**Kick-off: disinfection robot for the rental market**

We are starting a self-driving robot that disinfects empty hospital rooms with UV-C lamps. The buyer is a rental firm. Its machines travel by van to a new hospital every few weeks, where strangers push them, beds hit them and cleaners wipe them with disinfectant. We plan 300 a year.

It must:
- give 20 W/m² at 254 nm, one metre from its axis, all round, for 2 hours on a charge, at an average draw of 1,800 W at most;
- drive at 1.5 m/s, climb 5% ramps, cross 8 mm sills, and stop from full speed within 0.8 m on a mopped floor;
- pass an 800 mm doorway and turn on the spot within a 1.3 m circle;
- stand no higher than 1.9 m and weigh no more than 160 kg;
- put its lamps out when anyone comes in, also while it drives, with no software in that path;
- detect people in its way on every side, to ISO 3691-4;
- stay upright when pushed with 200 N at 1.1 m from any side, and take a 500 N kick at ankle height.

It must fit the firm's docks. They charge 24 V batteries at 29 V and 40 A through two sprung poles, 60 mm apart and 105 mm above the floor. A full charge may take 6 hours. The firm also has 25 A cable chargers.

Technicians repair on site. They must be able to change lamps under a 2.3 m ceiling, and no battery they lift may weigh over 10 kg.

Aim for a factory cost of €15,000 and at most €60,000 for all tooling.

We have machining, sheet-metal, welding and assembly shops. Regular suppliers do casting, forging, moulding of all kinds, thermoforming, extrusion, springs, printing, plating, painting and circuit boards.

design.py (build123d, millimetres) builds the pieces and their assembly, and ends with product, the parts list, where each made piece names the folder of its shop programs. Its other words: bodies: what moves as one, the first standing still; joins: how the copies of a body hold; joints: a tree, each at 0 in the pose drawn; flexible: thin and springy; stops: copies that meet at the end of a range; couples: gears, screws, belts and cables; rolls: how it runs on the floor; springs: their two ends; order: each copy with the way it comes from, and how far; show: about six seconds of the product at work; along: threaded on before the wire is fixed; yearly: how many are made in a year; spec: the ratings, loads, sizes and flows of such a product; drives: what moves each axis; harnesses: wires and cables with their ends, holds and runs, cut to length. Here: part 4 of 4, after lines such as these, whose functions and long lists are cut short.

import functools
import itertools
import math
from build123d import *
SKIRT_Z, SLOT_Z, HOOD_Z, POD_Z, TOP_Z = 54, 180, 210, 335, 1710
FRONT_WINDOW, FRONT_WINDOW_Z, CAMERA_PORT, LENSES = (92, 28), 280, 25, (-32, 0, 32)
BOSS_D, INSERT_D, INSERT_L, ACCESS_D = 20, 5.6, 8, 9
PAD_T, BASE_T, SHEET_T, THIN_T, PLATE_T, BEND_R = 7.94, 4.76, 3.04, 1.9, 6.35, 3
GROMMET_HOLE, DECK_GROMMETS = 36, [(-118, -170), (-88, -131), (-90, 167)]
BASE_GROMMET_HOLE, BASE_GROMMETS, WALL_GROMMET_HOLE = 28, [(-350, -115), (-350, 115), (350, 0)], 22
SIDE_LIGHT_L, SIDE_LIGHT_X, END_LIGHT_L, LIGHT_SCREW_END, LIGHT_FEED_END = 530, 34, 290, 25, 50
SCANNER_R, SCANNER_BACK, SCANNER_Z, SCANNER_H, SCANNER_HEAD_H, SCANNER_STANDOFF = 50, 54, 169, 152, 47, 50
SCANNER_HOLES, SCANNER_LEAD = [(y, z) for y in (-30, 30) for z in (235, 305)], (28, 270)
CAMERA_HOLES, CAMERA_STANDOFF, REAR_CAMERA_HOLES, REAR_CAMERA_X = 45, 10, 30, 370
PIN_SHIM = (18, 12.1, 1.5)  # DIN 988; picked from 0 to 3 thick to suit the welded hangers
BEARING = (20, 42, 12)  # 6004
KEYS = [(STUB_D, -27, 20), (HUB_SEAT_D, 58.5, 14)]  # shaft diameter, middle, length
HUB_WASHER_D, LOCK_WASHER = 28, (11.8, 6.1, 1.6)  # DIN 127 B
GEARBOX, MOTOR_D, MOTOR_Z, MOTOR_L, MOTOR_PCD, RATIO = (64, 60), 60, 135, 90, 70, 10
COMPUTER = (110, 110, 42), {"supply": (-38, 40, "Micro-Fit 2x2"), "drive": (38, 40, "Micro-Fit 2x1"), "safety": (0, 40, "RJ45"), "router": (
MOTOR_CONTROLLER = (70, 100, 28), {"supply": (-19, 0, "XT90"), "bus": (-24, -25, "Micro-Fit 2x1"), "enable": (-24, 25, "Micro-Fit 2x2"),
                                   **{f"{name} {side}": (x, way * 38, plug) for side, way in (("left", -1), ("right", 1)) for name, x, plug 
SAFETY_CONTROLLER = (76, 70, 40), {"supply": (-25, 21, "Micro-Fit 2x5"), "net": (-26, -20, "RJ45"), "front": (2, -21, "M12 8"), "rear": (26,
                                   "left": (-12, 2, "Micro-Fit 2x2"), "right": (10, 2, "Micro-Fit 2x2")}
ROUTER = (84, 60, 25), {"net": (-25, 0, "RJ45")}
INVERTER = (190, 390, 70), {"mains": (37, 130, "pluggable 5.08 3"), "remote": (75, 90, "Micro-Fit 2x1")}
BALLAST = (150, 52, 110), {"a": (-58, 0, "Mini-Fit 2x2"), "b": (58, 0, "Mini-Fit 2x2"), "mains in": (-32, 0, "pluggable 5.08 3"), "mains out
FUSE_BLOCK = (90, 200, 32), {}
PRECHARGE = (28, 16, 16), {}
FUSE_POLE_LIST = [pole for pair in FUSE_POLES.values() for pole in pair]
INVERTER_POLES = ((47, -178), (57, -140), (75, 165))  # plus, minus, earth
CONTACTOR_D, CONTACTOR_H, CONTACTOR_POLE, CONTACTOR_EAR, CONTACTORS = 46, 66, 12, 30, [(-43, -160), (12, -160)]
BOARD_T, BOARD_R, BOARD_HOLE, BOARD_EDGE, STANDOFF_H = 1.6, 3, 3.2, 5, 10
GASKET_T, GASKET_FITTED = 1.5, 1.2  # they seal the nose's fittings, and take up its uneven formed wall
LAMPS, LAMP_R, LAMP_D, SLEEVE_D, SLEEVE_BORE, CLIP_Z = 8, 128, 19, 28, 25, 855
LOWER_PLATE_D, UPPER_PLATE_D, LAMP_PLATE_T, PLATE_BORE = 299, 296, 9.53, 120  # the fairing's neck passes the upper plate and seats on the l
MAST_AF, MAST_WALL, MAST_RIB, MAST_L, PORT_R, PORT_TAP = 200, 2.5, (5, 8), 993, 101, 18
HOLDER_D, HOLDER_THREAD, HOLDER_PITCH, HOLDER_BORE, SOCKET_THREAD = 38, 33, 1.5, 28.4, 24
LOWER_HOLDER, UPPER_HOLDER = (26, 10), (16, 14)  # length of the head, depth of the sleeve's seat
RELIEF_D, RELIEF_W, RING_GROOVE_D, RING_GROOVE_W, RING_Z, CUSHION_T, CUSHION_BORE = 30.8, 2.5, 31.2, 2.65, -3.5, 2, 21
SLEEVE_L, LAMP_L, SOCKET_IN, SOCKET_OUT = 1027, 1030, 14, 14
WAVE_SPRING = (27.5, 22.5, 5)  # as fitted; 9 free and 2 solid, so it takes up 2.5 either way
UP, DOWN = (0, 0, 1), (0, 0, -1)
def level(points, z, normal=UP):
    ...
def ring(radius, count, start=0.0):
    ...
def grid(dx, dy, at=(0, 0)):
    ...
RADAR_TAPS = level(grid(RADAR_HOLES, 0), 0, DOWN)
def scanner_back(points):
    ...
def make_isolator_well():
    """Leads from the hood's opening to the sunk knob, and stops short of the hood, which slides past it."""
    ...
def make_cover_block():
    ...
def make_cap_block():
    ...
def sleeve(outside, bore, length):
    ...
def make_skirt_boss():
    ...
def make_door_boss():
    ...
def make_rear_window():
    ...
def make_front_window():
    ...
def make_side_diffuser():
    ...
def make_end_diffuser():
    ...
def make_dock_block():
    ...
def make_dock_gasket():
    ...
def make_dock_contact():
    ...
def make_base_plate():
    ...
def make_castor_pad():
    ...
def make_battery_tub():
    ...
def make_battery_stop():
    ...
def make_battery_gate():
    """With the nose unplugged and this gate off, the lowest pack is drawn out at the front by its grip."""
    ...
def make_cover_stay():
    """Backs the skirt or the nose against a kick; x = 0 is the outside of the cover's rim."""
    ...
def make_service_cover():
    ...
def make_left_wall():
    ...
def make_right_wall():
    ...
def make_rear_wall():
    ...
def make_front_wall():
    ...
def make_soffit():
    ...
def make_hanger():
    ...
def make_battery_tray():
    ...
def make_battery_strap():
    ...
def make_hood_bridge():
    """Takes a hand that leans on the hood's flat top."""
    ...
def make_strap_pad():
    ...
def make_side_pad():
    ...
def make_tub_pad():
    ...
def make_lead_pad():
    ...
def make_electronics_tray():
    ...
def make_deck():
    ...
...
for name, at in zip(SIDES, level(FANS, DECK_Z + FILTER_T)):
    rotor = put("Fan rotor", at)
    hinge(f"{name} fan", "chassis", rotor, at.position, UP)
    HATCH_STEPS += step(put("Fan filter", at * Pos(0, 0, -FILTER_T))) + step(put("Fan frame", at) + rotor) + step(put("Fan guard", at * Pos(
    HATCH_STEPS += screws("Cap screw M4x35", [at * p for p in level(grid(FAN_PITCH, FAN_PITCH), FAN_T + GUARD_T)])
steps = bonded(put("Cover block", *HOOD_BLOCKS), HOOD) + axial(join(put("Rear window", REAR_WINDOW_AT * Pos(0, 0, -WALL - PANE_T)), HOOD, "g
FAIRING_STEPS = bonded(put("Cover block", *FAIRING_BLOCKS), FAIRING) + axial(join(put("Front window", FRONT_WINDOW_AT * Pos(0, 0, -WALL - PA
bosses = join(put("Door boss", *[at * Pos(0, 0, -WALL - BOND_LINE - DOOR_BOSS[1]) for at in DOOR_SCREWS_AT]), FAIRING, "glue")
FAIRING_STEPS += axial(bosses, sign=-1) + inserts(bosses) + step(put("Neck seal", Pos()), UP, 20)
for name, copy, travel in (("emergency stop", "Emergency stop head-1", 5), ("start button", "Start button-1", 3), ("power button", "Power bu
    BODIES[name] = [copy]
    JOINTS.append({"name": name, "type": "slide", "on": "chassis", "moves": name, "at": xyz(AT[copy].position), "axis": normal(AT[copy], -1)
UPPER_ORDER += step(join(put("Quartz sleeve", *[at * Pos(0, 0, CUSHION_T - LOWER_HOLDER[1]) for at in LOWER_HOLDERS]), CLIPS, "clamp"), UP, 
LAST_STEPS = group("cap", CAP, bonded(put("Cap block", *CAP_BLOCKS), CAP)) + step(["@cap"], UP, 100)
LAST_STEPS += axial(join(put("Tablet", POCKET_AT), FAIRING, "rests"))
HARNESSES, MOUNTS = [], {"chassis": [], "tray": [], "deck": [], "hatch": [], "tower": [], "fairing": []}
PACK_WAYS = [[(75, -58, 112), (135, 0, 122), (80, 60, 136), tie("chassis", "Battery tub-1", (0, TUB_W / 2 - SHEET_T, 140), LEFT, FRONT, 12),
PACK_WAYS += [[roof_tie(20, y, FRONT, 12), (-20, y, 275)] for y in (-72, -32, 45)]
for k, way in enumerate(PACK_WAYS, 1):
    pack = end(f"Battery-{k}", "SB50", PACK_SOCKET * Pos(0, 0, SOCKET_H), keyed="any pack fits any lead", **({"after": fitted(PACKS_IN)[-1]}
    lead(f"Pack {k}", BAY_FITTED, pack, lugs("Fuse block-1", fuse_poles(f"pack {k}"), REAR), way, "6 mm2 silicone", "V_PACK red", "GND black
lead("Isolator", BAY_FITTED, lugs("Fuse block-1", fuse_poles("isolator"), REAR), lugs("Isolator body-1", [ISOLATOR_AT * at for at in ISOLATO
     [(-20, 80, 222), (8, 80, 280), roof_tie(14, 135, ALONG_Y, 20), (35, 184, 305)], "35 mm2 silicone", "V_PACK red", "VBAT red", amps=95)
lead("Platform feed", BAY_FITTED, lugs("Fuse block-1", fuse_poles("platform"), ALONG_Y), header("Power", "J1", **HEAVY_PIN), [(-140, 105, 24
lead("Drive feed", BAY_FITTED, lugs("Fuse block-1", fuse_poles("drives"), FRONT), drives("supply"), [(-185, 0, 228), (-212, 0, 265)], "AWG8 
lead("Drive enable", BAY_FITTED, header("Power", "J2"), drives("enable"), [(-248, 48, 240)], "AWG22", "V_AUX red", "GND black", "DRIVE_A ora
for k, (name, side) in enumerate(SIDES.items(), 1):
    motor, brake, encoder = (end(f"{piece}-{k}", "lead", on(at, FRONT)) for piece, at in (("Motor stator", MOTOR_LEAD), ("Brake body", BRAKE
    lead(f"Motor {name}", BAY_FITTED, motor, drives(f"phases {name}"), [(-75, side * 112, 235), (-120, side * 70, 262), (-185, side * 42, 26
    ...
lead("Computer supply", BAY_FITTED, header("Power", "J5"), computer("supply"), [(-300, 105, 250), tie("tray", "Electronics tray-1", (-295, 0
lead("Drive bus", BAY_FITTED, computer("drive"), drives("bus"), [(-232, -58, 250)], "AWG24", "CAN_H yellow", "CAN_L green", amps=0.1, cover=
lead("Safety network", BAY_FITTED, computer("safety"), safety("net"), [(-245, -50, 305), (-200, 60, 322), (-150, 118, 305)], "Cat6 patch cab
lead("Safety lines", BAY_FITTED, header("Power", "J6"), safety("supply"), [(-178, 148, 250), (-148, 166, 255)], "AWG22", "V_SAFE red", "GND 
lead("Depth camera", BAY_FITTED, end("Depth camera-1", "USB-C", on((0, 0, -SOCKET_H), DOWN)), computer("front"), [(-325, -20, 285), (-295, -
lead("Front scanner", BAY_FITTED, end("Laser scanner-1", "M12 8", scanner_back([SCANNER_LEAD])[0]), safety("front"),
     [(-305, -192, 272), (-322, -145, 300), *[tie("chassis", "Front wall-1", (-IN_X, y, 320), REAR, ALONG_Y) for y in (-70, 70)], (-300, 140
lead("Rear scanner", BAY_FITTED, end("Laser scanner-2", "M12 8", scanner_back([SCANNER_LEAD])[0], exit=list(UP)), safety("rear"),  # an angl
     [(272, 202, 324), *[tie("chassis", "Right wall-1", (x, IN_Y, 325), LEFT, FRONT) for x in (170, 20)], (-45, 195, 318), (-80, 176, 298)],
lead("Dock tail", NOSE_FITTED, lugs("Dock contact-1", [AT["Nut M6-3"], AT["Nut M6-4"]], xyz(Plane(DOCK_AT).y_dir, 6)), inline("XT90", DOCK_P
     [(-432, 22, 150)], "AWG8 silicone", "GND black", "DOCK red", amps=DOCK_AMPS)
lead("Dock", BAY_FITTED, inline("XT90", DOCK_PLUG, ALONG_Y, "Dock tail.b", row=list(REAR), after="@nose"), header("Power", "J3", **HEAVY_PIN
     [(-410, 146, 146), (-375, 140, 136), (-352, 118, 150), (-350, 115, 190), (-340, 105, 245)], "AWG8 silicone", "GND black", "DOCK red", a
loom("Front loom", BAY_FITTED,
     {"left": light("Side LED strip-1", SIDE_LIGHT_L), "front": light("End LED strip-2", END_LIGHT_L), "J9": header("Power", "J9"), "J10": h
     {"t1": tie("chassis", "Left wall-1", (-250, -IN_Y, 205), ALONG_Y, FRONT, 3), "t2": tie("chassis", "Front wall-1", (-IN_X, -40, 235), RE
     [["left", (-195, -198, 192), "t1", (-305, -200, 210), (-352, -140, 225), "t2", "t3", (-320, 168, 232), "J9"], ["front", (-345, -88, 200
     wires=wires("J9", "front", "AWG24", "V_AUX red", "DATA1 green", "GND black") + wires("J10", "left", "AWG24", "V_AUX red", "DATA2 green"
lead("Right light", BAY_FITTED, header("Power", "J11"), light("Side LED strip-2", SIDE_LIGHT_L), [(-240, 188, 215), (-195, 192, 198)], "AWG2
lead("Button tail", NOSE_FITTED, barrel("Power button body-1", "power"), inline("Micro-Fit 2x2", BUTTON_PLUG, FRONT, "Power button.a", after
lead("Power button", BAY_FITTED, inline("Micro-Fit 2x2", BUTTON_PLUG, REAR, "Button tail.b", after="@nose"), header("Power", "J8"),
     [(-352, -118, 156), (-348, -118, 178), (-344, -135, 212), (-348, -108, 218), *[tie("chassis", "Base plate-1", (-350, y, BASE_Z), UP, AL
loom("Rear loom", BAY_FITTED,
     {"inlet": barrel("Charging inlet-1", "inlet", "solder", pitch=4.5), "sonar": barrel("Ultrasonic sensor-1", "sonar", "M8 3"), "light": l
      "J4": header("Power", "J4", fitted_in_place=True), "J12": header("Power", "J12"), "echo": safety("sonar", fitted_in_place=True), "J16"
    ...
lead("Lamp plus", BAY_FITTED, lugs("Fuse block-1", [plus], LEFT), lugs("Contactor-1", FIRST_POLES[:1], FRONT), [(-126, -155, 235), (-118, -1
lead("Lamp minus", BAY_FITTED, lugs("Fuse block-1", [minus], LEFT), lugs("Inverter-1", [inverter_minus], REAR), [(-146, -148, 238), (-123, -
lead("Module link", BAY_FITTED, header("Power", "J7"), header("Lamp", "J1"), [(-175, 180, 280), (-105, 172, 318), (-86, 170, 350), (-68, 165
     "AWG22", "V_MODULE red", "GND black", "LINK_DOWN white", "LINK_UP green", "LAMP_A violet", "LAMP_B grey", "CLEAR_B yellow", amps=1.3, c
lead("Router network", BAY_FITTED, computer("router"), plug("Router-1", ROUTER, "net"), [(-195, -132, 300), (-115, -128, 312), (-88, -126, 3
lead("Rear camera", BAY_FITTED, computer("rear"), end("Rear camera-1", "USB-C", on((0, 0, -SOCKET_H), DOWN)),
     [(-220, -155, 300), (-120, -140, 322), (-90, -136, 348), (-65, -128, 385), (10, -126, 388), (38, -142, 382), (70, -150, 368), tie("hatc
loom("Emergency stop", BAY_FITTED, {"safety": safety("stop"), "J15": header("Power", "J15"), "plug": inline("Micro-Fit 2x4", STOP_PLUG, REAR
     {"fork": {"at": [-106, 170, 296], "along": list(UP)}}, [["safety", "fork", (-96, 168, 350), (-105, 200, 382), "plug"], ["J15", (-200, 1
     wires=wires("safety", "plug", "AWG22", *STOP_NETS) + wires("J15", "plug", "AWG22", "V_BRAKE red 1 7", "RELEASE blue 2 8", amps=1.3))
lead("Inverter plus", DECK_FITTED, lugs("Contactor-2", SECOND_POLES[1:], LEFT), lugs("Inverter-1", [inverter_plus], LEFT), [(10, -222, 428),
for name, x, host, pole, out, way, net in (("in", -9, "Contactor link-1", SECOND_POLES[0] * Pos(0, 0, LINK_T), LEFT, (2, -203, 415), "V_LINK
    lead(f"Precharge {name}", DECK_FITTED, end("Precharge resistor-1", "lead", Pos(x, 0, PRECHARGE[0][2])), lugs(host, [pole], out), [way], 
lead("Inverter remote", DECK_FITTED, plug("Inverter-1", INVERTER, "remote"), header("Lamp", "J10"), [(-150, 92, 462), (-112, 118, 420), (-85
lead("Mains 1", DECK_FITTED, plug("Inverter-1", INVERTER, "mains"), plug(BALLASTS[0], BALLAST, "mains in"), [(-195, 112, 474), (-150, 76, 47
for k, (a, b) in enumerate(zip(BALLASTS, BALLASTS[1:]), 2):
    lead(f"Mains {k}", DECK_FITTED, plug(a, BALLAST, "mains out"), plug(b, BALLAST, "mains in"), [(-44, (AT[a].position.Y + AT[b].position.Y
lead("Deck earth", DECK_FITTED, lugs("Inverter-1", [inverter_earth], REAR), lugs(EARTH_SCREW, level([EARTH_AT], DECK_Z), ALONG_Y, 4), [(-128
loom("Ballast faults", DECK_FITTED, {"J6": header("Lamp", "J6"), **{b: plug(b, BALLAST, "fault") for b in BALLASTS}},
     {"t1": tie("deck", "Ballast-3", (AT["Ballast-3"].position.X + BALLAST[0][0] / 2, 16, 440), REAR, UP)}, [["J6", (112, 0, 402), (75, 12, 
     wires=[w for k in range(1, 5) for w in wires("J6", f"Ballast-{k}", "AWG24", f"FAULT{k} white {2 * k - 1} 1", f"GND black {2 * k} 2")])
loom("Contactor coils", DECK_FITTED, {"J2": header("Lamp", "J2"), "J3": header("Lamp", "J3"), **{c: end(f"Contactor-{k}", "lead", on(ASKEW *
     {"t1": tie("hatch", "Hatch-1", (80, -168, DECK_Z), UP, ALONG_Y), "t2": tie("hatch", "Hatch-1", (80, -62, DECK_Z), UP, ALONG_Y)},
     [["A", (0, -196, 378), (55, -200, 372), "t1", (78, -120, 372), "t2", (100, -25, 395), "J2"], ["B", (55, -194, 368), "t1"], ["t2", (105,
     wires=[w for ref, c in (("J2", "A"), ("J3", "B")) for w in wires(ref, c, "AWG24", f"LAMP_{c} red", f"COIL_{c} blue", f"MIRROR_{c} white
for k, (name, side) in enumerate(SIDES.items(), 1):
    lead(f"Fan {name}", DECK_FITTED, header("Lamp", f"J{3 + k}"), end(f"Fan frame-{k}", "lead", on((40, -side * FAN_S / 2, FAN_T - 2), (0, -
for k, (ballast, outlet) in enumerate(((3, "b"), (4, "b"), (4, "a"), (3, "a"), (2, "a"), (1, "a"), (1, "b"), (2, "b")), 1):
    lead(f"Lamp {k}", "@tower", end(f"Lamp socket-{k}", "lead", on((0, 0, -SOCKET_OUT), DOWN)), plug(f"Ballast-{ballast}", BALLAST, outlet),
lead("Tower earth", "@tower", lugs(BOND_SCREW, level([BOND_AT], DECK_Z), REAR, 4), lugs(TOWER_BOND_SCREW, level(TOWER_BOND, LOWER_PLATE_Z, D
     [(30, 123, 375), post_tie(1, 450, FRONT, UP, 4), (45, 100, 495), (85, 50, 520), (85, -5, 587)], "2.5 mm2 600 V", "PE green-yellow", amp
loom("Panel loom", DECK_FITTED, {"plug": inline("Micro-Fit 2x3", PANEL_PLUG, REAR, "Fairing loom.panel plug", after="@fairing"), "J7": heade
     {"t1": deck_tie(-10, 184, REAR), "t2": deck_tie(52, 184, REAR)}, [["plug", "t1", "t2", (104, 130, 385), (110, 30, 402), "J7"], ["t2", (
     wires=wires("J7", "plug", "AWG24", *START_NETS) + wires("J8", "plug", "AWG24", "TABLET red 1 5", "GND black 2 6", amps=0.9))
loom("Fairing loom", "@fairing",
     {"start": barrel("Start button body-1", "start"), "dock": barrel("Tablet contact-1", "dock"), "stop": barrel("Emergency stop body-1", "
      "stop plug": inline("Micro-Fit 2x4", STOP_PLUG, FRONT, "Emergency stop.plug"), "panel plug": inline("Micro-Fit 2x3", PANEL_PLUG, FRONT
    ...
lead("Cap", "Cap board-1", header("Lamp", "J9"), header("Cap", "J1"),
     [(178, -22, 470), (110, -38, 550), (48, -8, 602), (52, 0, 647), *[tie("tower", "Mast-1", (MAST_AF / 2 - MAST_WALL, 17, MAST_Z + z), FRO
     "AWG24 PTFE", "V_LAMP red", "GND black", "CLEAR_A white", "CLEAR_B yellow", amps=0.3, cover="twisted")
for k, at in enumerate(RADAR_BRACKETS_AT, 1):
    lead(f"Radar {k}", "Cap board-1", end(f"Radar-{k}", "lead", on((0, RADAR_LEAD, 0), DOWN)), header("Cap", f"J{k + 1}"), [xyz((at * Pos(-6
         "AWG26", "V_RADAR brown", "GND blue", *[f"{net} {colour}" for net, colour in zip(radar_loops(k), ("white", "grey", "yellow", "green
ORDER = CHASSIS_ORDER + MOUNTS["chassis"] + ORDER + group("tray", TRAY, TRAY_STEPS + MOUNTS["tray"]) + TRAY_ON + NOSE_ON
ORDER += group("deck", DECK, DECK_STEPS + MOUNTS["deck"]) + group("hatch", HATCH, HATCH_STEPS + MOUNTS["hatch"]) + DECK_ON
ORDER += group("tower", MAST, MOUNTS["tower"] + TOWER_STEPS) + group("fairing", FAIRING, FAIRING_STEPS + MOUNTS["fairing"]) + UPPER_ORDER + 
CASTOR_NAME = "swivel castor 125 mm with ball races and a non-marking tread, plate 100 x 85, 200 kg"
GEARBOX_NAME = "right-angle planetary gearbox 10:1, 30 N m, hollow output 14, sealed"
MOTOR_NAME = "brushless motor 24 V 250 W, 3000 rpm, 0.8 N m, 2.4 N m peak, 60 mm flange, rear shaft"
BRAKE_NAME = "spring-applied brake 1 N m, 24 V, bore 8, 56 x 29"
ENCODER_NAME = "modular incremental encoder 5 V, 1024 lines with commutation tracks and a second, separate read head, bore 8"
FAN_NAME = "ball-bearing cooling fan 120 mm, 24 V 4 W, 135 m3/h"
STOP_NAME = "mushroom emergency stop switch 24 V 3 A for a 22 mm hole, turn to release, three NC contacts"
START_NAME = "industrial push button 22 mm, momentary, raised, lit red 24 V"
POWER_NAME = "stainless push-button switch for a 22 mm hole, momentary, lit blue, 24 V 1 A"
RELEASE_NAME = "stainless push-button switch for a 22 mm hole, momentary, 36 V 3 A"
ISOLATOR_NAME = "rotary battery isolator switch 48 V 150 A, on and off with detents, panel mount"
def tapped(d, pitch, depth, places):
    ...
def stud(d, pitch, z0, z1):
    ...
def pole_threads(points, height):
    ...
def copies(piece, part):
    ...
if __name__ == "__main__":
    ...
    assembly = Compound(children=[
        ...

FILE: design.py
        *copies("Door boss", make_door_boss()),  # Door boss
        *copies("Isolator well", make_isolator_well()),  # Isolator well
        *copies("Cover block", make_cover_block()),  # Cover block
        *copies("Cap block", make_cap_block()),  # Cap block
        *copies("Skirt boss", make_skirt_boss()),  # Skirt boss
        *copies("Rear window", make_rear_window()),  # Rear window
        *copies("Front window", make_front_window()),  # Front window
        *copies("Side diffuser", make_side_diffuser()),  # Side diffuser
        *copies("End diffuser", make_end_diffuser()),  # End diffuser
        *copies("Dock block", make_dock_block()),  # Dock block
        *copies("Dock gasket", make_dock_gasket()),  # Dock gasket
        *copies("Dock contact", make_dock_contact()),  # Dock contact
        *copies("Base plate", make_base_plate()),  # Base plate
        *copies("Castor pad", make_castor_pad()),  # Castor pad
        *copies("Battery tub", make_battery_tub()),  # Battery tub
        *copies("Battery stop", make_battery_stop()),  # Battery stop
        *copies("Cover stay", make_cover_stay()),  # Cover stay
        *copies("Left wall", make_left_wall()),  # Left wall
        *copies("Right wall", make_right_wall()),  # Right wall
        *copies("Rear wall", make_rear_wall()),  # Rear wall
        *copies("Front wall", make_front_wall()),  # Front wall
        *copies("Soffit", make_soffit()),  # Soffit
        *copies("Hanger", make_hanger()),  # Hanger
        *copies("Battery tray", make_battery_tray()),  # Battery tray
        *copies("Spring seat", make_spring_seat()),  # Spring seat
        *copies("Swing arm", make_swing_arm()),  # Swing arm
        *copies("Pivot tube", make_pivot_tube()),  # Pivot tube
        *copies("Battery strap", make_battery_strap()),  # Battery strap
        *copies("Battery gate", make_battery_gate()),  # Battery gate
        *copies("Hood bridge", make_hood_bridge()),  # Hood bridge
        *copies("Deck", make_deck()),  # Deck
        *copies("Hub washer", make_hub_washer()),  # Hub washer
        *copies("Service cover", make_service_cover()),  # Service cover
        *copies("Strap pad", make_strap_pad()),  # Strap pad
        *copies("Tub pad", make_tub_pad()),  # Tub pad
        *copies("Lead pad", make_lead_pad()),  # Lead pad
        *copies("Side pad", make_side_pad()),  # Side pad
        *copies("Electronics tray", make_electronics_tray()),  # Electronics tray
        *copies("Hatch", make_hatch()),  # Hatch
        *copies("Camera bracket", make_camera_bracket()),  # Camera bracket
        *copies("Radar bracket", make_radar_bracket()),  # Radar bracket
        *copies("Contactor link", make_contactor_link()),  # Contactor link
        *copies("Power board", make_power_board()),  # Power board
        *copies("Lamp board", make_lamp_board()),  # Lamp board
        *copies("Cap board", make_cap_board()),  # Cap board
        *copies("Pivot pin", make_pivot_pin()),  # Pivot pin
        *copies("Suspension spring", make_suspension_spring()),  # Suspension spring
        *copies("Stop buffer", make_stop_buffer()),  # Stop buffer
        *copies("Bearing housing", make_bearing_housing()),  # Bearing housing
        *copies("Bearing spacer", make_bearing_spacer()),  # Bearing spacer
        *copies("Inner spacer", make_inner_spacer()),  # Inner spacer
        *copies("Wheel shaft", make_wheel_shaft()),  # Wheel shaft
        *copies("Wheel hub", make_wheel_hub()),  # Wheel hub
        *copies("Tyre", make_tyre()),  # Tyre
        *copies("Tower post", make_tower_post()),  # Tower post
        *copies("Lower lamp plate", make_lower_lamp_plate()),  # Lower lamp plate
        *copies("Upper lamp plate", make_upper_lamp_plate()),  # Upper lamp plate
        *copies("Lower holder", make_lower_holder()),  # Lower holder

        *copies("Upper holder", make_upper_holder()),  # Upper holder
        *copies("Mast", make_mast()),  # Mast
        *copies("Reflector", make_reflector()),  # Reflector
        *copies("Sleeve cushion", make_sleeve_cushion()),  # Sleeve cushion
        *copies("Castor plate", make_castor_plate()),  # Castor plate
        *copies("Castor fork", make_castor_fork()),  # Castor fork
        *copies("Castor wheel", make_castor_wheel()),  # Castor wheel
        *copies("Gearbox case", make_gearbox_case()),  # Gearbox case
        *copies("Gearbox output", make_gearbox_output()),  # Gearbox output
        *copies("Gearbox input", make_gearbox_input()),  # Gearbox input
        *copies("Motor stator", make_motor_stator()),  # Motor stator
        *copies("Motor rotor", make_motor_rotor()),  # Motor rotor
        *copies("Brake body", make_brake_body()),  # Brake body
        *copies("Brake plate", make_brake_plate()),  # Brake plate
        *copies("Brake disc", make_brake_disc()),  # Brake disc
        *copies("Encoder housing", make_encoder_housing()),  # Encoder housing
        *copies("Encoder disc", make_encoder_disc()),  # Encoder disc
        *copies("Bearing inner ring", sleeve(27, BEARING[0], BEARING[2])),  # Bearing inner ring
        *copies("Bearing outer ring", sleeve(BEARING[1], 27.2, BEARING[2])),  # Bearing outer ring
        *copies("Shaft seal", make_shaft_seal()),  # Shaft seal
        *copies("Pivot bush", make_flanged_bush()),  # Pivot bush
        *copies("Circlip 20", make_circlip(SHAFT_GROOVE[0], 1.2, 2.6)),  # Circlip 20
        *copies("Circlip 12", make_circlip(PIN_GROOVE[0], 1, 1.8)),  # Circlip 12
        *copies("Pin shim", sleeve(*PIN_SHIM)),  # Pin shim
        *copies("Circlip 42", make_bore_circlip()),  # Circlip 42
        *copies("Gearbox key", make_key(KEYS[0][2])),  # Gearbox key
        *copies("Hub key", make_key(KEYS[1][2])),  # Hub key
        *copies("Battery", make_battery()),  # Battery
        *copies("Computer", make_cased_unit(COMPUTER, ribs=5)),  # Computer
        *copies("Motor controller", make_cased_unit(MOTOR_CONTROLLER, ribs=3)),  # Motor controller
        *copies("Safety controller", make_cased_unit(SAFETY_CONTROLLER)),  # Safety controller
        *copies("Fuse block", make_cased_unit(FUSE_BLOCK, FUSE_POLE_LIST)),  # Fuse block
        *copies("Router", make_cased_unit(ROUTER)),  # Router
        *copies("Inverter", make_cased_unit(INVERTER, INVERTER_POLES, 7)),  # Inverter
        *copies("Ballast", make_cased_unit(BALLAST, ribs=9)),  # Ballast
        *copies("Contactor", make_contactor()),  # Contactor
        *copies("Precharge resistor", make_cased_unit(PRECHARGE, ribs=2)),  # Precharge resistor
        *copies("Isolator body", make_isolator_body()),  # Isolator body
        *copies("Isolator knob", make_isolator_knob()),  # Isolator knob
        *copies("Fan frame", make_fan_frame()),  # Fan frame
        *copies("Fan rotor", make_fan_rotor()),  # Fan rotor
        *copies("Fan filter", make_fan_filter()),  # Fan filter
        *copies("Fan guard", make_fan_guard()),  # Fan guard
        *copies("Laser scanner", make_laser_scanner()),  # Laser scanner
        *copies("Radar", make_radar()),  # Radar
        *copies("Depth camera", make_camera(90, 25, 25, CAMERA_HOLES, LENSES)),  # Depth camera
        *copies("Rear camera", make_camera(42, 36, 38, REAR_CAMERA_HOLES, (0,))),  # Rear camera
        *copies("Side LED strip", make_led_strip(SIDE_LIGHT_L)),  # Side LED strip
        *copies("End LED strip", make_led_strip(END_LIGHT_L)),  # End LED strip
        *copies("Emergency stop body", make_panel_unit(29.5, 11, BARREL_L["stop"], recess=(18.2, 12))),  # Emergency stop body
        *copies("Emergency stop head", make_stop_head()),  # Emergency stop head
        *copies("Start button body", make_panel_unit(29.5, 8, BARREL_L["start"], recess=(20.2, 7))),  # Start button body
        *copies("Start button", make_button_lens(20, 4, 15)),  # Start button
        *copies("Power button body", make_flush_switch()),  # Power button body
        *copies("Power button", make_flush_button()),  # Power button
        *copies("Brake release body", make_flush_switch()),  # Brake release body
        *copies("Brake release button", make_flush_button()),  # Brake release button
        *copies("Button gasket", sleeve(26, 22, GASKET_T)),  # Button gasket
        *copies("Charging inlet", make_charging_inlet()),  # Charging inlet
        *copies("Ultrasonic sensor", make_panel_unit(21, 1, BARREL_L["sonar"], 18, (15, 2))),  # Ultrasonic sensor
        *copies("Tablet contact", make_panel_unit(26, 1, BARREL_L["dock"])),  # Tablet contact
        *copies("Tablet", make_tablet()),  # Tablet
        *copies("Panel nut M22", make_nut(22, 27, 4)),  # Panel nut M22
        *copies("Panel nut M18", make_nut(18, 24, 4)),  # Panel nut M18
        *copies("UV lamp", make_uv_lamp()),  # UV lamp
        *copies("Quartz sleeve", sleeve(SLEEVE_D, SLEEVE_BORE, SLEEVE_L)),  # Quartz sleeve
        *copies("Lamp socket", make_lamp_socket()),  # Lamp socket
        *copies("Sleeve clip", make_sleeve_clip()),  # Sleeve clip
        *copies("Sleeve O-ring", make_o_ring()),  # Sleeve O-ring
        *copies("Sleeve spring", sleeve(*WAVE_SPRING)),  # Sleeve spring
        *copies("Neck seal", make_neck_seal()),  # Neck seal
        *copies("Deck grommet", make_grommet(GROMMET_HOLE, PLATE_T)),  # Deck grommet
        *copies("Base grommet", make_grommet(BASE_GROMMET_HOLE, BASE_T)),  # Base grommet
        *copies("Wall grommet", make_grommet(WALL_GROMMET_HOLE, SHEET_T)),  # Wall grommet
        *copies("Tie mount", make_tie_mount()),  # Tie mount
        *copies("Standoff M3", make_standoff(3, 5.5, STANDOFF_H, 6)),  # Standoff M3
        *copies("Standoff M5", make_standoff(5, 10, SCANNER_STANDOFF, 8)),  # Standoff M5
        *copies("Large washer", sleeve(25, 6.4, 1.5)),  # Large washer
        *copies("Lock washer", sleeve(*LOCK_WASHER)),  # Lock washer
        *copies("Nut M6", make_nut(6, 10, 5.2)),  # Nut M6
        *copies("Clinch nut M6", make_clinch_nut()),  # Clinch nut M6
        *copies("Insert M4", make_insert()),  # Insert M4
        *copies("Button screw M3x5", make_button_screw(3, 5)),  # Button screw M3x5
        *copies("Button screw M3x6", make_button_screw(3, 6)),  # Button screw M3x6
        *copies("Button screw M3x8", make_button_screw(3, 8)),  # Button screw M3x8
        *copies("Button screw M4x10", make_button_screw(4, 10)),  # Button screw M4x10
        *copies("Button screw M4x16", make_button_screw(4, 16)),  # Button screw M4x16
        *copies("Button screw M8x25", make_button_screw(8, 25)),  # Button screw M8x25
        *copies("Cap screw M3x40", make_cap_screw(3, 40)),  # Cap screw M3x40
        *copies("Cap screw M4x8", make_cap_screw(4, 8)),  # Cap screw M4x8
        *copies("Cap screw M4x12", make_cap_screw(4, 12)),  # Cap screw M4x12
        *copies("Cap screw M4x35", make_cap_screw(4, 35)),  # Cap screw M4x35
        *copies("Cap screw M5x10", make_cap_screw(5, 10)),  # Cap screw M5x10
        *copies("Cap screw M5x60", make_cap_screw(5, 60)),  # Cap screw M5x60
        *copies("Cap screw M6x10", make_cap_screw(6, 10)),  # Cap screw M6x10
        *copies("Cap screw M6x12", make_cap_screw(6, 12)),  # Cap screw M6x12
        *copies("Cap screw M6x16", make_cap_screw(6, 16)),  # Cap screw M6x16
        *copies("Cap screw M6x20", make_cap_screw(6, 20)),  # Cap screw M6x20
        *copies("Cap screw M6x25", make_cap_screw(6, 25)),  # Cap screw M6x25
        *copies("Cap screw M8x12", make_cap_screw(8, 12)),  # Cap screw M8x12
        *copies("Cap screw M8x20", make_cap_screw(8, 20)),  # Cap screw M8x20
    ])

product = {
    "name": "UV-C disinfection mobile robot",
    "yearly": 300,
    "pieces": {
        "Skirt": {"folder": "skirt", "material": "ASA", "finish": "white paint"},
        "Nose": {"folder": "nose", "material": "ASA", "finish": "white paint"},
        "Hood": {"folder": "hood", "material": "ASA", "finish": "white paint"},
        "Fairing": {"folder": "fairing", "material": "ASA", "finish": "white paint"},
        "Cap": {"folder": "cap", "material": "ASA", "finish": "white paint"},
        "Service door": {"folder": "service_door", "material": "ASA", "finish": "white paint"},
        "Door boss": {"folder": "door_boss", "material": "ABS", "finish": "light grey plastic"},
        "Isolator well": {"folder": "isolator_well", "material": "ASA", "finish": "white plastic"},
        "Cover block": {"folder": "cover_block", "material": "ABS", "finish": "light grey plastic"},
        "Cap block": {"folder": "cap_block", "material": "ABS", "finish": "light grey plastic"},
        "Skirt boss": {"folder": "skirt_boss", "material": "ABS", "finish": "light grey plastic"},
        "Rear window": {"folder": "rear_window", "material": "acrylic", "finish": "#141418 plastic"},
        "Front window": {"folder": "front_window", "material": "acrylic", "finish": "#141418 plastic"},
        "Side diffuser": {"folder": "side_diffuser", "material": "PC", "finish": "#d9b8ff plastic"},
        "End diffuser": {"folder": "end_diffuser", "material": "PC", "finish": "#d9b8ff plastic"},
        "Dock block": {"folder": "dock_block", "material": "acetal (POM)", "finish": "black plastic"},
        "Dock gasket": {"folder": "dock_gasket", "material": "silicone", "finish": "black rubber"},
        "Dock contact": {"folder": "dock_contact", "material": "brass C360", "finish": "nickel"},
        "Base plate": {"folder": "base_plate", "material": "mild steel S235", "finish": "black paint"},
        "Castor pad": {"folder": "castor_pad", "material": "mild steel S235", "finish": "black paint"},
        "Battery tub": {"folder": "battery_tub", "material": "mild steel S235", "finish": "black paint"},
        "Battery stop": {"folder": "battery_stop", "material": "mild steel S235", "finish": "black paint"},
        "Cover stay": {"folder": "cover_stay", "material": "mild steel S235", "finish": "black paint"},
        "Left wall": {"folder": "left_wall", "material": "mild steel S235", "finish": "black paint"},
        "Right wall": {"folder": "right_wall", "material": "mild steel S235", "finish": "black paint"},
        "Rear wall": {"folder": "rear_wall", "material": "mild steel S235", "finish": "black paint"},
        "Front wall": {"folder": "front_wall", "material": "mild steel S235", "finish": "black paint"},
        "Soffit": {"folder": "soffit", "material": "mild steel S235", "finish": "black paint"},
        "Hanger": {"folder": "hanger", "material": "mild steel S235", "finish": "black paint"},
        "Battery tray": {"folder": "battery_tray", "material": "mild steel S235", "finish": "black paint"},
        "Spring seat": {"folder": "spring_seat", "material": "mild steel S235", "finish": "black paint"},
        "Swing arm": {"folder": "swing_arm", "material": "mild steel S235", "finish": "black paint"},
        "Pivot tube": {"folder": "pivot_tube", "material": "mild steel S235", "finish": "black paint"},
        "Battery strap": {"folder": "battery_strap", "material": "mild steel S235", "finish": "zinc steel"},
        "Battery gate": {"folder": "battery_gate", "material": "mild steel S235", "finish": "zinc steel"},
        "Hood bridge": {"folder": "hood_bridge", "material": "mild steel S235", "finish": "zinc steel"},
        "Deck": {"folder": "deck", "material": "mild steel S235", "finish": "zinc steel"},
        "Hub washer": {"folder": "hub_washer", "material": "mild steel S235", "finish": "zinc steel"},
        "Service cover": {"folder": "service_cover", "material": "aluminium 5052-H32", "finish": "aluminium"},
        "Strap pad": {"folder": "strap_pad", "material": "foam", "finish": "black foam"},
        "Tub pad": {"folder": "tub_pad", "material": "foam", "finish": "black foam"},
        "Lead pad": {"folder": "lead_pad", "material": "foam", "finish": "black foam"},
        "Side pad": {"folder": "side_pad", "material": "foam", "finish": "black foam"},
        "Electronics tray": {"folder": "electronics_tray", "material": "aluminium 6061-T6", "finish": "aluminium"},
        "Hatch": {"folder": "hatch", "material": "aluminium 6061-T6", "finish": "aluminium"},
        "Camera bracket": {"folder": "camera_bracket", "material": "aluminium 5052-H32", "finish": "aluminium"},
        "Radar bracket": {"folder": "radar_bracket", "material": "aluminium 5052-H32", "finish": "aluminium"},
        "Contactor link": {"folder": "contactor_link", "material": "copper", "finish": "tin"},
        "Power board": {"folder": "power_board", "material": "FR4", "finish": "green"},
        "Lamp board": {"folder": "lamp_board", "material": "FR4", "finish": "green"},
        "Cap board": {"folder": "cap_board", "material": "FR4", "finish": "green"},
        "Pivot pin": {"folder": "pivot_pin", "material": "stainless steel 303", "finish": "stainless steel"},
        "Suspension spring": {"folder": "suspension_spring", "material": "spring steel", "finish": "blackened steel"},
        "Stop buffer": {"folder": "stop_buffer", "material": "TPU", "finish": "black rubber"},
        "Bearing housing": {"folder": "bearing_housing", "material": "aluminium 6061-T6", "finish": "aluminium"},
        "Bearing spacer": {"folder": "bearing_spacer", "material": "aluminium 6061-T6", "finish": "aluminium"},
        "Inner spacer": {"folder": "inner_spacer", "material": "aluminium 6061-T6", "finish": "aluminium"},
        "Wheel shaft": {"folder": "wheel_shaft", "material": "steel C45", "finish": "blackened steel"},
        "Wheel hub": {"folder": "wheel_hub", "material": "aluminium 6061-T6", "finish": "aluminium"},
        "Tyre": {"folder": "tyre", "material": "TPU", "finish": "dark grey rubber"},
        "Tower post": {"folder": "tower_post", "material": "aluminium 6061-T6", "finish": "aluminium"},
        "Lower lamp plate": {"folder": "lower_lamp_plate", "material": "aluminium 6061-T6", "finish": "aluminium", "threads": tapped(HOLDER_THREAD, HOLDER_PITCH, LAMP_PLATE_T, level(ring(LAMP_R, LAMPS), LAMP_PLATE_T))},
        "Upper lamp plate": {"folder": "upper_lamp_plate", "material": "aluminium 6061-T6", "finish": "aluminium", "threads": tapped(HOLDER_THREAD, HOLDER_PITCH, LAMP_PLATE_T, level(ring(LAMP_R, LAMPS), LAMP_PLATE_T))},
        "Lower holder": {"folder": "lower_holder", "material": "aluminium 6061-T6", "finish": "aluminium", "threads": stud(HOLDER_THREAD, HOLDER_PITCH, RELIEF_W, LAMP_PLATE_T) + tapped(SOCKET_THREAD, HOLDER_PITCH, LOWER_HOLDER[0] - LOWER_HOLDER[1], [Pos(0, 0, -LOWER_HOLDER[1])])},
        "Upper holder": {"folder": "upper_holder", "material": "aluminium 6061-T6", "finish": "aluminium", "threads": stud(HOLDER_THREAD, HOLDER_PITCH, RELIEF_W, LAMP_PLATE_T)},
        "Mast": {"folder": "mast", "material": "aluminium 6063-T6", "finish": "aluminium"},
        "Reflector": {"folder": "reflector", "material": "aluminium 1050-H14", "finish": "polished aluminium"},
        "Sleeve cushion": {"folder": "sleeve_cushion", "material": "silicone", "finish": "white silicone"},
        "Castor plate": {"bought": CASTOR_NAME, "material": "zinc steel", "finish": "zinc steel", "grams": 304},
        "Castor fork": {"bought": CASTOR_NAME, "material": "zinc steel", "finish": "zinc steel", "grams": 430},
        "Castor wheel": {"bought": CASTOR_NAME, "material": "rubber", "finish": "dark grey rubber", "grams": 358},
        "Gearbox case": {"bought": GEARBOX_NAME, "material": "steel", "finish": "grey paint", "grams": 1150, "threads": tapped(5, 0.8, 12, GEARBOX_TAPS) + tapped(4, 0.7, 10, level(MOTOR_HOLES, GEARBOX_TOP))},
        "Gearbox output": {"bought": GEARBOX_NAME, "material": "steel", "finish": "steel", "grams": 240},
        "Gearbox input": {"bought": GEARBOX_NAME, "material": "steel", "finish": "steel", "grams": 95},
        "Motor stator": {"bought": MOTOR_NAME, "material": "steel", "finish": "black paint", "grams": 1100, "threads": tapped(3, 0.5, 9, level(BRAKE_HOLES, MOTOR_L))},
        "Motor rotor": {"bought": MOTOR_NAME, "material": "steel", "finish": "steel", "grams": 380},
        "Brake body": {"bought": BRAKE_NAME, "material": "mild steel S235", "finish": "zinc steel", "grams": 254},
        "Brake plate": {"bought": BRAKE_NAME, "material": "mild steel S235", "finish": "grey steel", "grams": 51},
        "Brake disc": {"bought": BRAKE_NAME, "material": "steel", "finish": "black", "grams": 25},
        "Encoder housing": {"bought": ENCODER_NAME, "material": "PBT-GF30", "finish": "black plastic", "grams": 25},
        "Encoder disc": {"bought": ENCODER_NAME, "material": "aluminium", "finish": "aluminium", "grams": 4},
        "Bearing inner ring": {"bought": "BEARING 6004"},
        "Bearing outer ring": {"bought": "BEARING 6004"},
        "Shaft seal": {"bought": "rotary shaft seal 25 x 42 x 7, type A, nbr", "material": "rubber", "finish": "black rubber", "grams": 12},
        "Pivot bush": {"bought": "self-lubricating polymer flange bush, bore 12, outside 14, 12 long", "material": "filled pa6 with solid lubricant", "finish": "dark grey plastic", "grams": 0.94},
        "Circlip 20": {"bought": "shaft circlip DIN 471 20 x 1.2, groove 19 x 1.3", "material": "spring steel", "finish": "blackened spring steel", "grams": 1.3, "flexible": True},
        "Circlip 12": {"bought": "shaft circlip DIN 471 12 x 1, groove 11.5 x 1.1", "material": "spring steel", "finish": "blackened spring steel", "grams": 0.5, "flexible": True},
        "Pin shim": {"bought": "shim washer DIN 988 12 x 18 x 1.5", "material": "stainless steel 304", "finish": "stainless steel", "grams": 1.6},
        "Circlip 42": {"bought": "bore circlip DIN 472 42 x 1.75, groove 44.5 x 1.85", "material": "spring steel", "finish": "blackened spring steel", "grams": 5.4, "flexible": True},
        "Gearbox key": {"bought": "parallel key DIN6885 A 5 x 5 x 20, steel C45", "material": "steel C45", "finish": "bright steel", "grams": 3.7},
        "Hub key": {"bought": "parallel key DIN6885 A 5 x 5 x 14, steel C45", "material": "steel C45", "finish": "bright steel", "grams": 2.5},
        "Battery": {"bought": "lithium NMC battery pack 24 V 40 Ah, with BMS protection, thermistor, 35 A fuse and two sunk grips", "material": "ABS", "finish": "#1d3f73 plastic", "grams": 7400},
        "Computer": {"bought": "fanless industrial computer 24 V 30 W, input 9 to 36 V, with CAN, GPIO and a powered network port", "material": "aluminium", "finish": "black paint", "grams": 800},
        "Motor controller": {"bought": "two-channel brushless motor controller 24 V, 2 x 40 A peak, with separate logic supply, two-channel safe torque off and gyroscope", "material": "aluminium", "finish": "#2f5fa8 paint", "grams": 320},
        "Safety controller": {"bought": "safety controller 24 V 4 W, two-channel inputs and outputs, speed monitor for two encoders", "material": "PC", "finish": "yellow plastic", "grams": 240},
        "Fuse block": {"bought": "fuse block 32 V with negative bus bar: 4 x 30 A in on one bus, 100 A, 50 A and 35 A slow-blow out on a second", "material": "PBT-GF30 V0", "finish": "black plastic", "grams": 620, "threads": pole_threads(FUSE_POLE_LIST, FUSE_BLOCK[0][2])},
        "Router": {"bought": "Wi-Fi router 24 V 4 W, powered over its network cable", "material": "ABS", "finish": "light grey plastic", "grams": 130},
        "Inverter": {"bought": "sine-wave inverter 24 V to 230 V, 2 kVA, with remote on/off, output fuse, 30 mA residual-current breaker, neutral bonded to its earth stud, and thermal cut-out", "material": "aluminium", "finish": "#3a6ea5 paint", "grams": 4600, "threads": pole_threads(INVERTER_POLES, INVERTER[0][2])},
        "Ballast": {"bought": "twin electronic ballast 230 V for two 180 W amalgam lamps, potted, with loop-through mains sockets and fault contact", "material": "aluminium", "finish": "aluminium", "grams": 1450},
        "Contactor": {"bought": "sealed DC contactor 100 A, coil 24 V, with mirror contact", "material": "PA6-GF30 V0", "finish": "black plastic", "grams": 260, "threads": pole_threads(CONTACTOR_POLES, CONTACTOR_H)},
        "Precharge resistor": {"bought": "aluminium-housed wirewound resistor 47 ohm 25 W, with leads", "material": "aluminium", "finish": "#c9a227 paint", "grams": 16},
        "Isolator body": {"bought": ISOLATOR_NAME, "material": "PA6-GF30 V0", "finish": "black plastic", "grams": 170, "threads": tapped(6, 1, 12, ISOLATOR_POLES_AT)},
        "Isolator knob": {"bought": ISOLATOR_NAME, "material": "PA6-GF30 V0", "finish": "red plastic", "grams": 20},
        "Fan frame": {"bought": FAN_NAME, "material": "pbt, glass-filled", "finish": "black plastic", "grams": 102},
        "Fan rotor": {"bought": FAN_NAME, "material": "pbt, glass-filled", "finish": "dark grey plastic", "grams": 70},
        "Fan filter": {"bought": "filter guard for a 120 mm fan", "material": "ABS", "finish": "black plastic", "grams": 30},
        "Fan guard": {"bought": "wire finger guard for a 120 mm fan", "material": "steel", "finish": "chrome", "grams": 38},
        "Laser scanner": {"bought": "safety laser scanner, 270 degrees, 24 V 6 W", "material": "aluminium", "finish": "black plastic", "grams": 1200, "threads": tapped(5, 0.8, 9, scanner_back(SCANNER_HOLES))},
        "Radar": {"bought": "60 GHz FMCW radar presence sensor for mobile robots, 120 degrees, 8 m, 24 V 1.5 W, self-testing, two relay outputs, UV-resistant case, with lead", "material": "PBT", "finish": "black plastic", "grams": 45, "threads": tapped(3, 0.5, 7, RADAR_TAPS)},
        "Depth camera": {"bought": "stereo depth camera, USB, 5 V 2 W", "material": "aluminium", "finish": "aluminium", "grams": 72, "threads": tapped(3, 0.5, 7, level(grid(CAMERA_HOLES, 0), 0, DOWN))},
        "Rear camera": {"bought": "wide-angle camera, USB, 5 V 1 W", "material": "aluminium", "finish": "black paint", "grams": 70, "threads": tapped(3, 0.5, 7, level(grid(REAR_CAMERA_HOLES, 0), 0, DOWN))},
        "Side LED strip": {"bought": "self-adhesive addressable RGB LED strip 24 V 4 W, 520 mm, with lead", "material": "PET", "finish": "white plastic", "grams": 12},
        "End LED strip": {"bought": "self-adhesive addressable RGB LED strip 24 V 2 W, 280 mm, with lead", "material": "PET", "finish": "white plastic", "grams": 7},
        "Emergency stop body": {"bought": STOP_NAME, "material": "pa6", "finish": "yellow plastic", "grams": 42, "threads": stud(22, 1.5, 0, -13)},
        "Emergency stop head": {"bought": STOP_NAME, "material": "pa6", "finish": "red plastic", "grams": 14},
        "Start button body": {"bought": START_NAME, "material": "pa6", "finish": "chrome", "grams": 30, "threads": stud(22, 1.5, 0, -13)},
        "Start button": {"bought": START_NAME, "material": "PC", "finish": "red plastic", "grams": 4},
        "Power button body": {"bought": POWER_NAME, "material": "stainless steel 304", "finish": "stainless steel", "grams": 29, "threads": stud(22, 1.5, 0, -13)},
        "Power button": {"bought": POWER_NAME, "material": "PC", "finish": "blue plastic", "grams": 1},
        "Brake release body": {"bought": RELEASE_NAME, "material": "stainless steel 304", "finish": "stainless steel", "grams": 29, "threads": stud(22, 1.5, 0, -13)},
        "Brake release button": {"bought": RELEASE_NAME, "material": "stainless steel 304", "finish": "stainless steel", "grams": 3},
        "Button gasket": {"bought": "rubber sealing washer 22 x 26 x 1.5", "material": "rubber", "finish": "black rubber", "grams": 0.3},
        "Charging inlet": {"bought": "charging inlet socket 30 V 30 A, two poles and an interlock pair", "material": "PA6", "finish": "black plastic", "grams": 25, "threads": stud(22, 1.5, 0, -13)},
        "Ultrasonic sensor": {"bought": "ultrasonic sensor M18, 24 V", "material": "PBT", "finish": "light grey plastic", "grams": 18, "threads": stud(18, 1, 0, -13)},
        "Tablet contact": {"bought": "pogo-pin charging contact 5 V 1 A", "material": "PA6", "finish": "black plastic", "grams": 12, "threads": stud(22, 1.5, 0, -13)},
        "Tablet": {"bought": "rugged 7 inch tablet with charging contacts", "material": "aluminium", "finish": "black glass", "grams": 400},
        "Panel nut M22": {"bought": "panel nut M22 x 1.5", "material": "pa6", "finish": "grey plastic", "grams": 2, "threads": tapped(22, 1.5, 4, [Pos(0, 0, 4)])},
        "Panel nut M18": {"bought": "panel nut M18 x 1", "material": "pa6", "finish": "grey plastic", "grams": 2, "threads": tapped(18, 1, 4, [Pos(0, 0, 4)])},
        "UV lamp": {"bought": "UV-C amalgam lamp 180 W, 254 nm, 19 x 1030, four-pin base G10q", "material": "glass", "finish": "#dff4ff lamp", "grams": 170},

        "Quartz sleeve": {"bought": "quartz glass tube 28 x 25 x 1027", "material": "glass", "finish": "clear", "grams": 284},
        "Lamp socket": {"bought": "ceramic lamp socket G10q, 600 V 3 A, in an M24 x 1.5 shell, with PTFE leads", "material": "ceramic", "finish": "white ceramic", "grams": 32, "threads": stud(SOCKET_THREAD, HOLDER_PITCH, 0, SOCKET_IN)},
        "Sleeve clip": {"bought": "lamp clip 28 mm, silicone-coated stainless spring steel", "material": "stainless spring steel 301", "finish": "stainless steel", "grams": 6, "flexible": True},
        "Sleeve O-ring": {"bought": "ORING 28x2", "material": "silicone", "finish": "red silicone"},
        "Sleeve spring": {"bought": "crest-to-crest wave spring 27.5 x 22.5, free length 9, 3 N/mm, stainless", "material": "stainless spring steel 301", "finish": "stainless steel", "grams": 2},
        "Neck seal": {"bought": "silicone rubber edge trim, U section 6 x 7 for a 3 mm panel, 955 long", "material": "silicone", "finish": "white silicone", "grams": 33},
        "Deck grommet": {"bought": "rubber grommet, hole 36, bore 32, panel 6.4", "material": "rubber", "finish": "black rubber", "grams": 4},
        "Base grommet": {"bought": "rubber grommet, hole 28, bore 24, panel 4.8", "material": "rubber", "finish": "black rubber", "grams": 3},
        "Wall grommet": {"bought": "rubber grommet, hole 22, bore 18, panel 3", "material": "rubber", "finish": "black rubber", "grams": 2},
        "Tie mount": {"bought": "self-adhesive cable tie mount 19 x 19", "material": "PA6", "finish": "white plastic", "grams": 1},
        "Standoff M3": {"bought": "brass board standoff M3, 10 high, with stud", "material": "brass", "finish": "brass", "grams": 2.2, "threads": stud(3, 0.5, 0, -6) + tapped(3, 0.5, 7, [Pos(0, 0, STANDOFF_H)])},
        "Standoff M5": {"bought": "male-female hexagon standoff M5 x 50 + 8, 10 across flats, steel", "material": "steel", "finish": "zinc steel", "grams": 33, "threads": stud(5, 0.8, 0, -8) + tapped(5, 0.8, 9, [Pos(0, 0, SCANNER_STANDOFF)])},
        "Large washer": {"bought": "large or penny washer M6, 25 x 1.5, zinc steel", "material": "mild steel", "finish": "zinc steel", "grams": 5.4},
        "Lock washer": {"bought": "spring lock washer M6, DIN 127 B, 6.1 x 11.8 x 1.6", "material": "spring steel", "finish": "zinc steel", "grams": 0.9},
        "Nut M6": {"bought": "ISO4032 M6"},
        "Clinch nut M6": {"bought": "CLINCH M6"},
        "Insert M4": {"bought": "knurled brass heat-set insert, M4, 8 long, for a 5.6 hole", "material": "brass", "finish": "brass", "grams": 1, "threads": tapped(4, 0.7, INSERT_L, [Pos()])},
        "Button screw M3x5": {"bought": "ISO7380 M3x5"},
        "Button screw M3x6": {"bought": "ISO7380 M3x6"},
        "Button screw M3x8": {"bought": "ISO7380 M3x8"},
        "Button screw M4x10": {"bought": "ISO7380 M4x10"},
        "Button screw M4x16": {"bought": "ISO7380 M4x16"},
        "Button screw M8x25": {"bought": "ISO7380 M8x25"},
        "Cap screw M3x40": {"bought": "ISO4762 M3x40"},
        "Cap screw M4x8": {"bought": "ISO4762 M4x8"},
        "Cap screw M4x12": {"bought": "ISO4762 M4x12"},
        "Cap screw M4x35": {"bought": "ISO4762 M4x35"},
        "Cap screw M5x10": {"bought": "ISO4762 M5x10"},
        "Cap screw M5x60": {"bought": "ISO4762 M5x60"},
        "Cap screw M6x10": {"bought": "ISO4762 M6x10"},
        "Cap screw M6x12": {"bought": "ISO4762 M6x12"},
        "Cap screw M6x16": {"bought": "ISO4762 M6x16"},
        "Cap screw M6x20": {"bought": "ISO4762 M6x20"},
        "Cap screw M6x25": {"bought": "ISO4762 M6x25"},
        "Cap screw M8x12": {"bought": "ISO4762 M8x12"},
        "Cap screw M8x20": {"bought": "ISO4762 M8x20"},
    },
    "bodies": {**BODIES, "chassis": BASE},
    "joins": JOINS,
    "joints": JOINTS,
    "stops": STOPS,
    "couples": COUPLES,
    "springs": SPRINGS,
    "drives": DRIVES,
    "rolls": {"along": list(FRONT), "wheels": [["left wheel", "Tyre-1"], ["right wheel", "Tyre-2"], *[[name, body[0]] for name, body in BODIES.items() if name.endswith("castor")]]},
    "harnesses": HARNESSES,
    "order": ORDER,
    "show": [
        {"move": {"start button": 3}, "seconds": 0.3},
        {"move": {"start button": 0}, "seconds": 0.3},
        {"light": True, "seconds": 0.8},
        {"move": {"roll": 900, "left fan": 3600, "right fan": 3600}, "light": True, "seconds": 2.2},
        {"move": {name: 180 for name in BODIES if name.endswith("swivel")}, "light": True, "seconds": 0.8},
        {"move": {"roll": 300, "left fan": 7200, "right fan": 7200}, "light": True, "seconds": 2},
    ],
    "spec": {"size": [930, 660, TOP_Z], "grams": 140000, "volts": 24, "watts": 1800, "run_hours": 2,
             "loads": [{"on": "Mast-1", "newtons": 200, "way": list(FRONT), "at": [MAST_AF / 2, 0, 1100]}]},
}
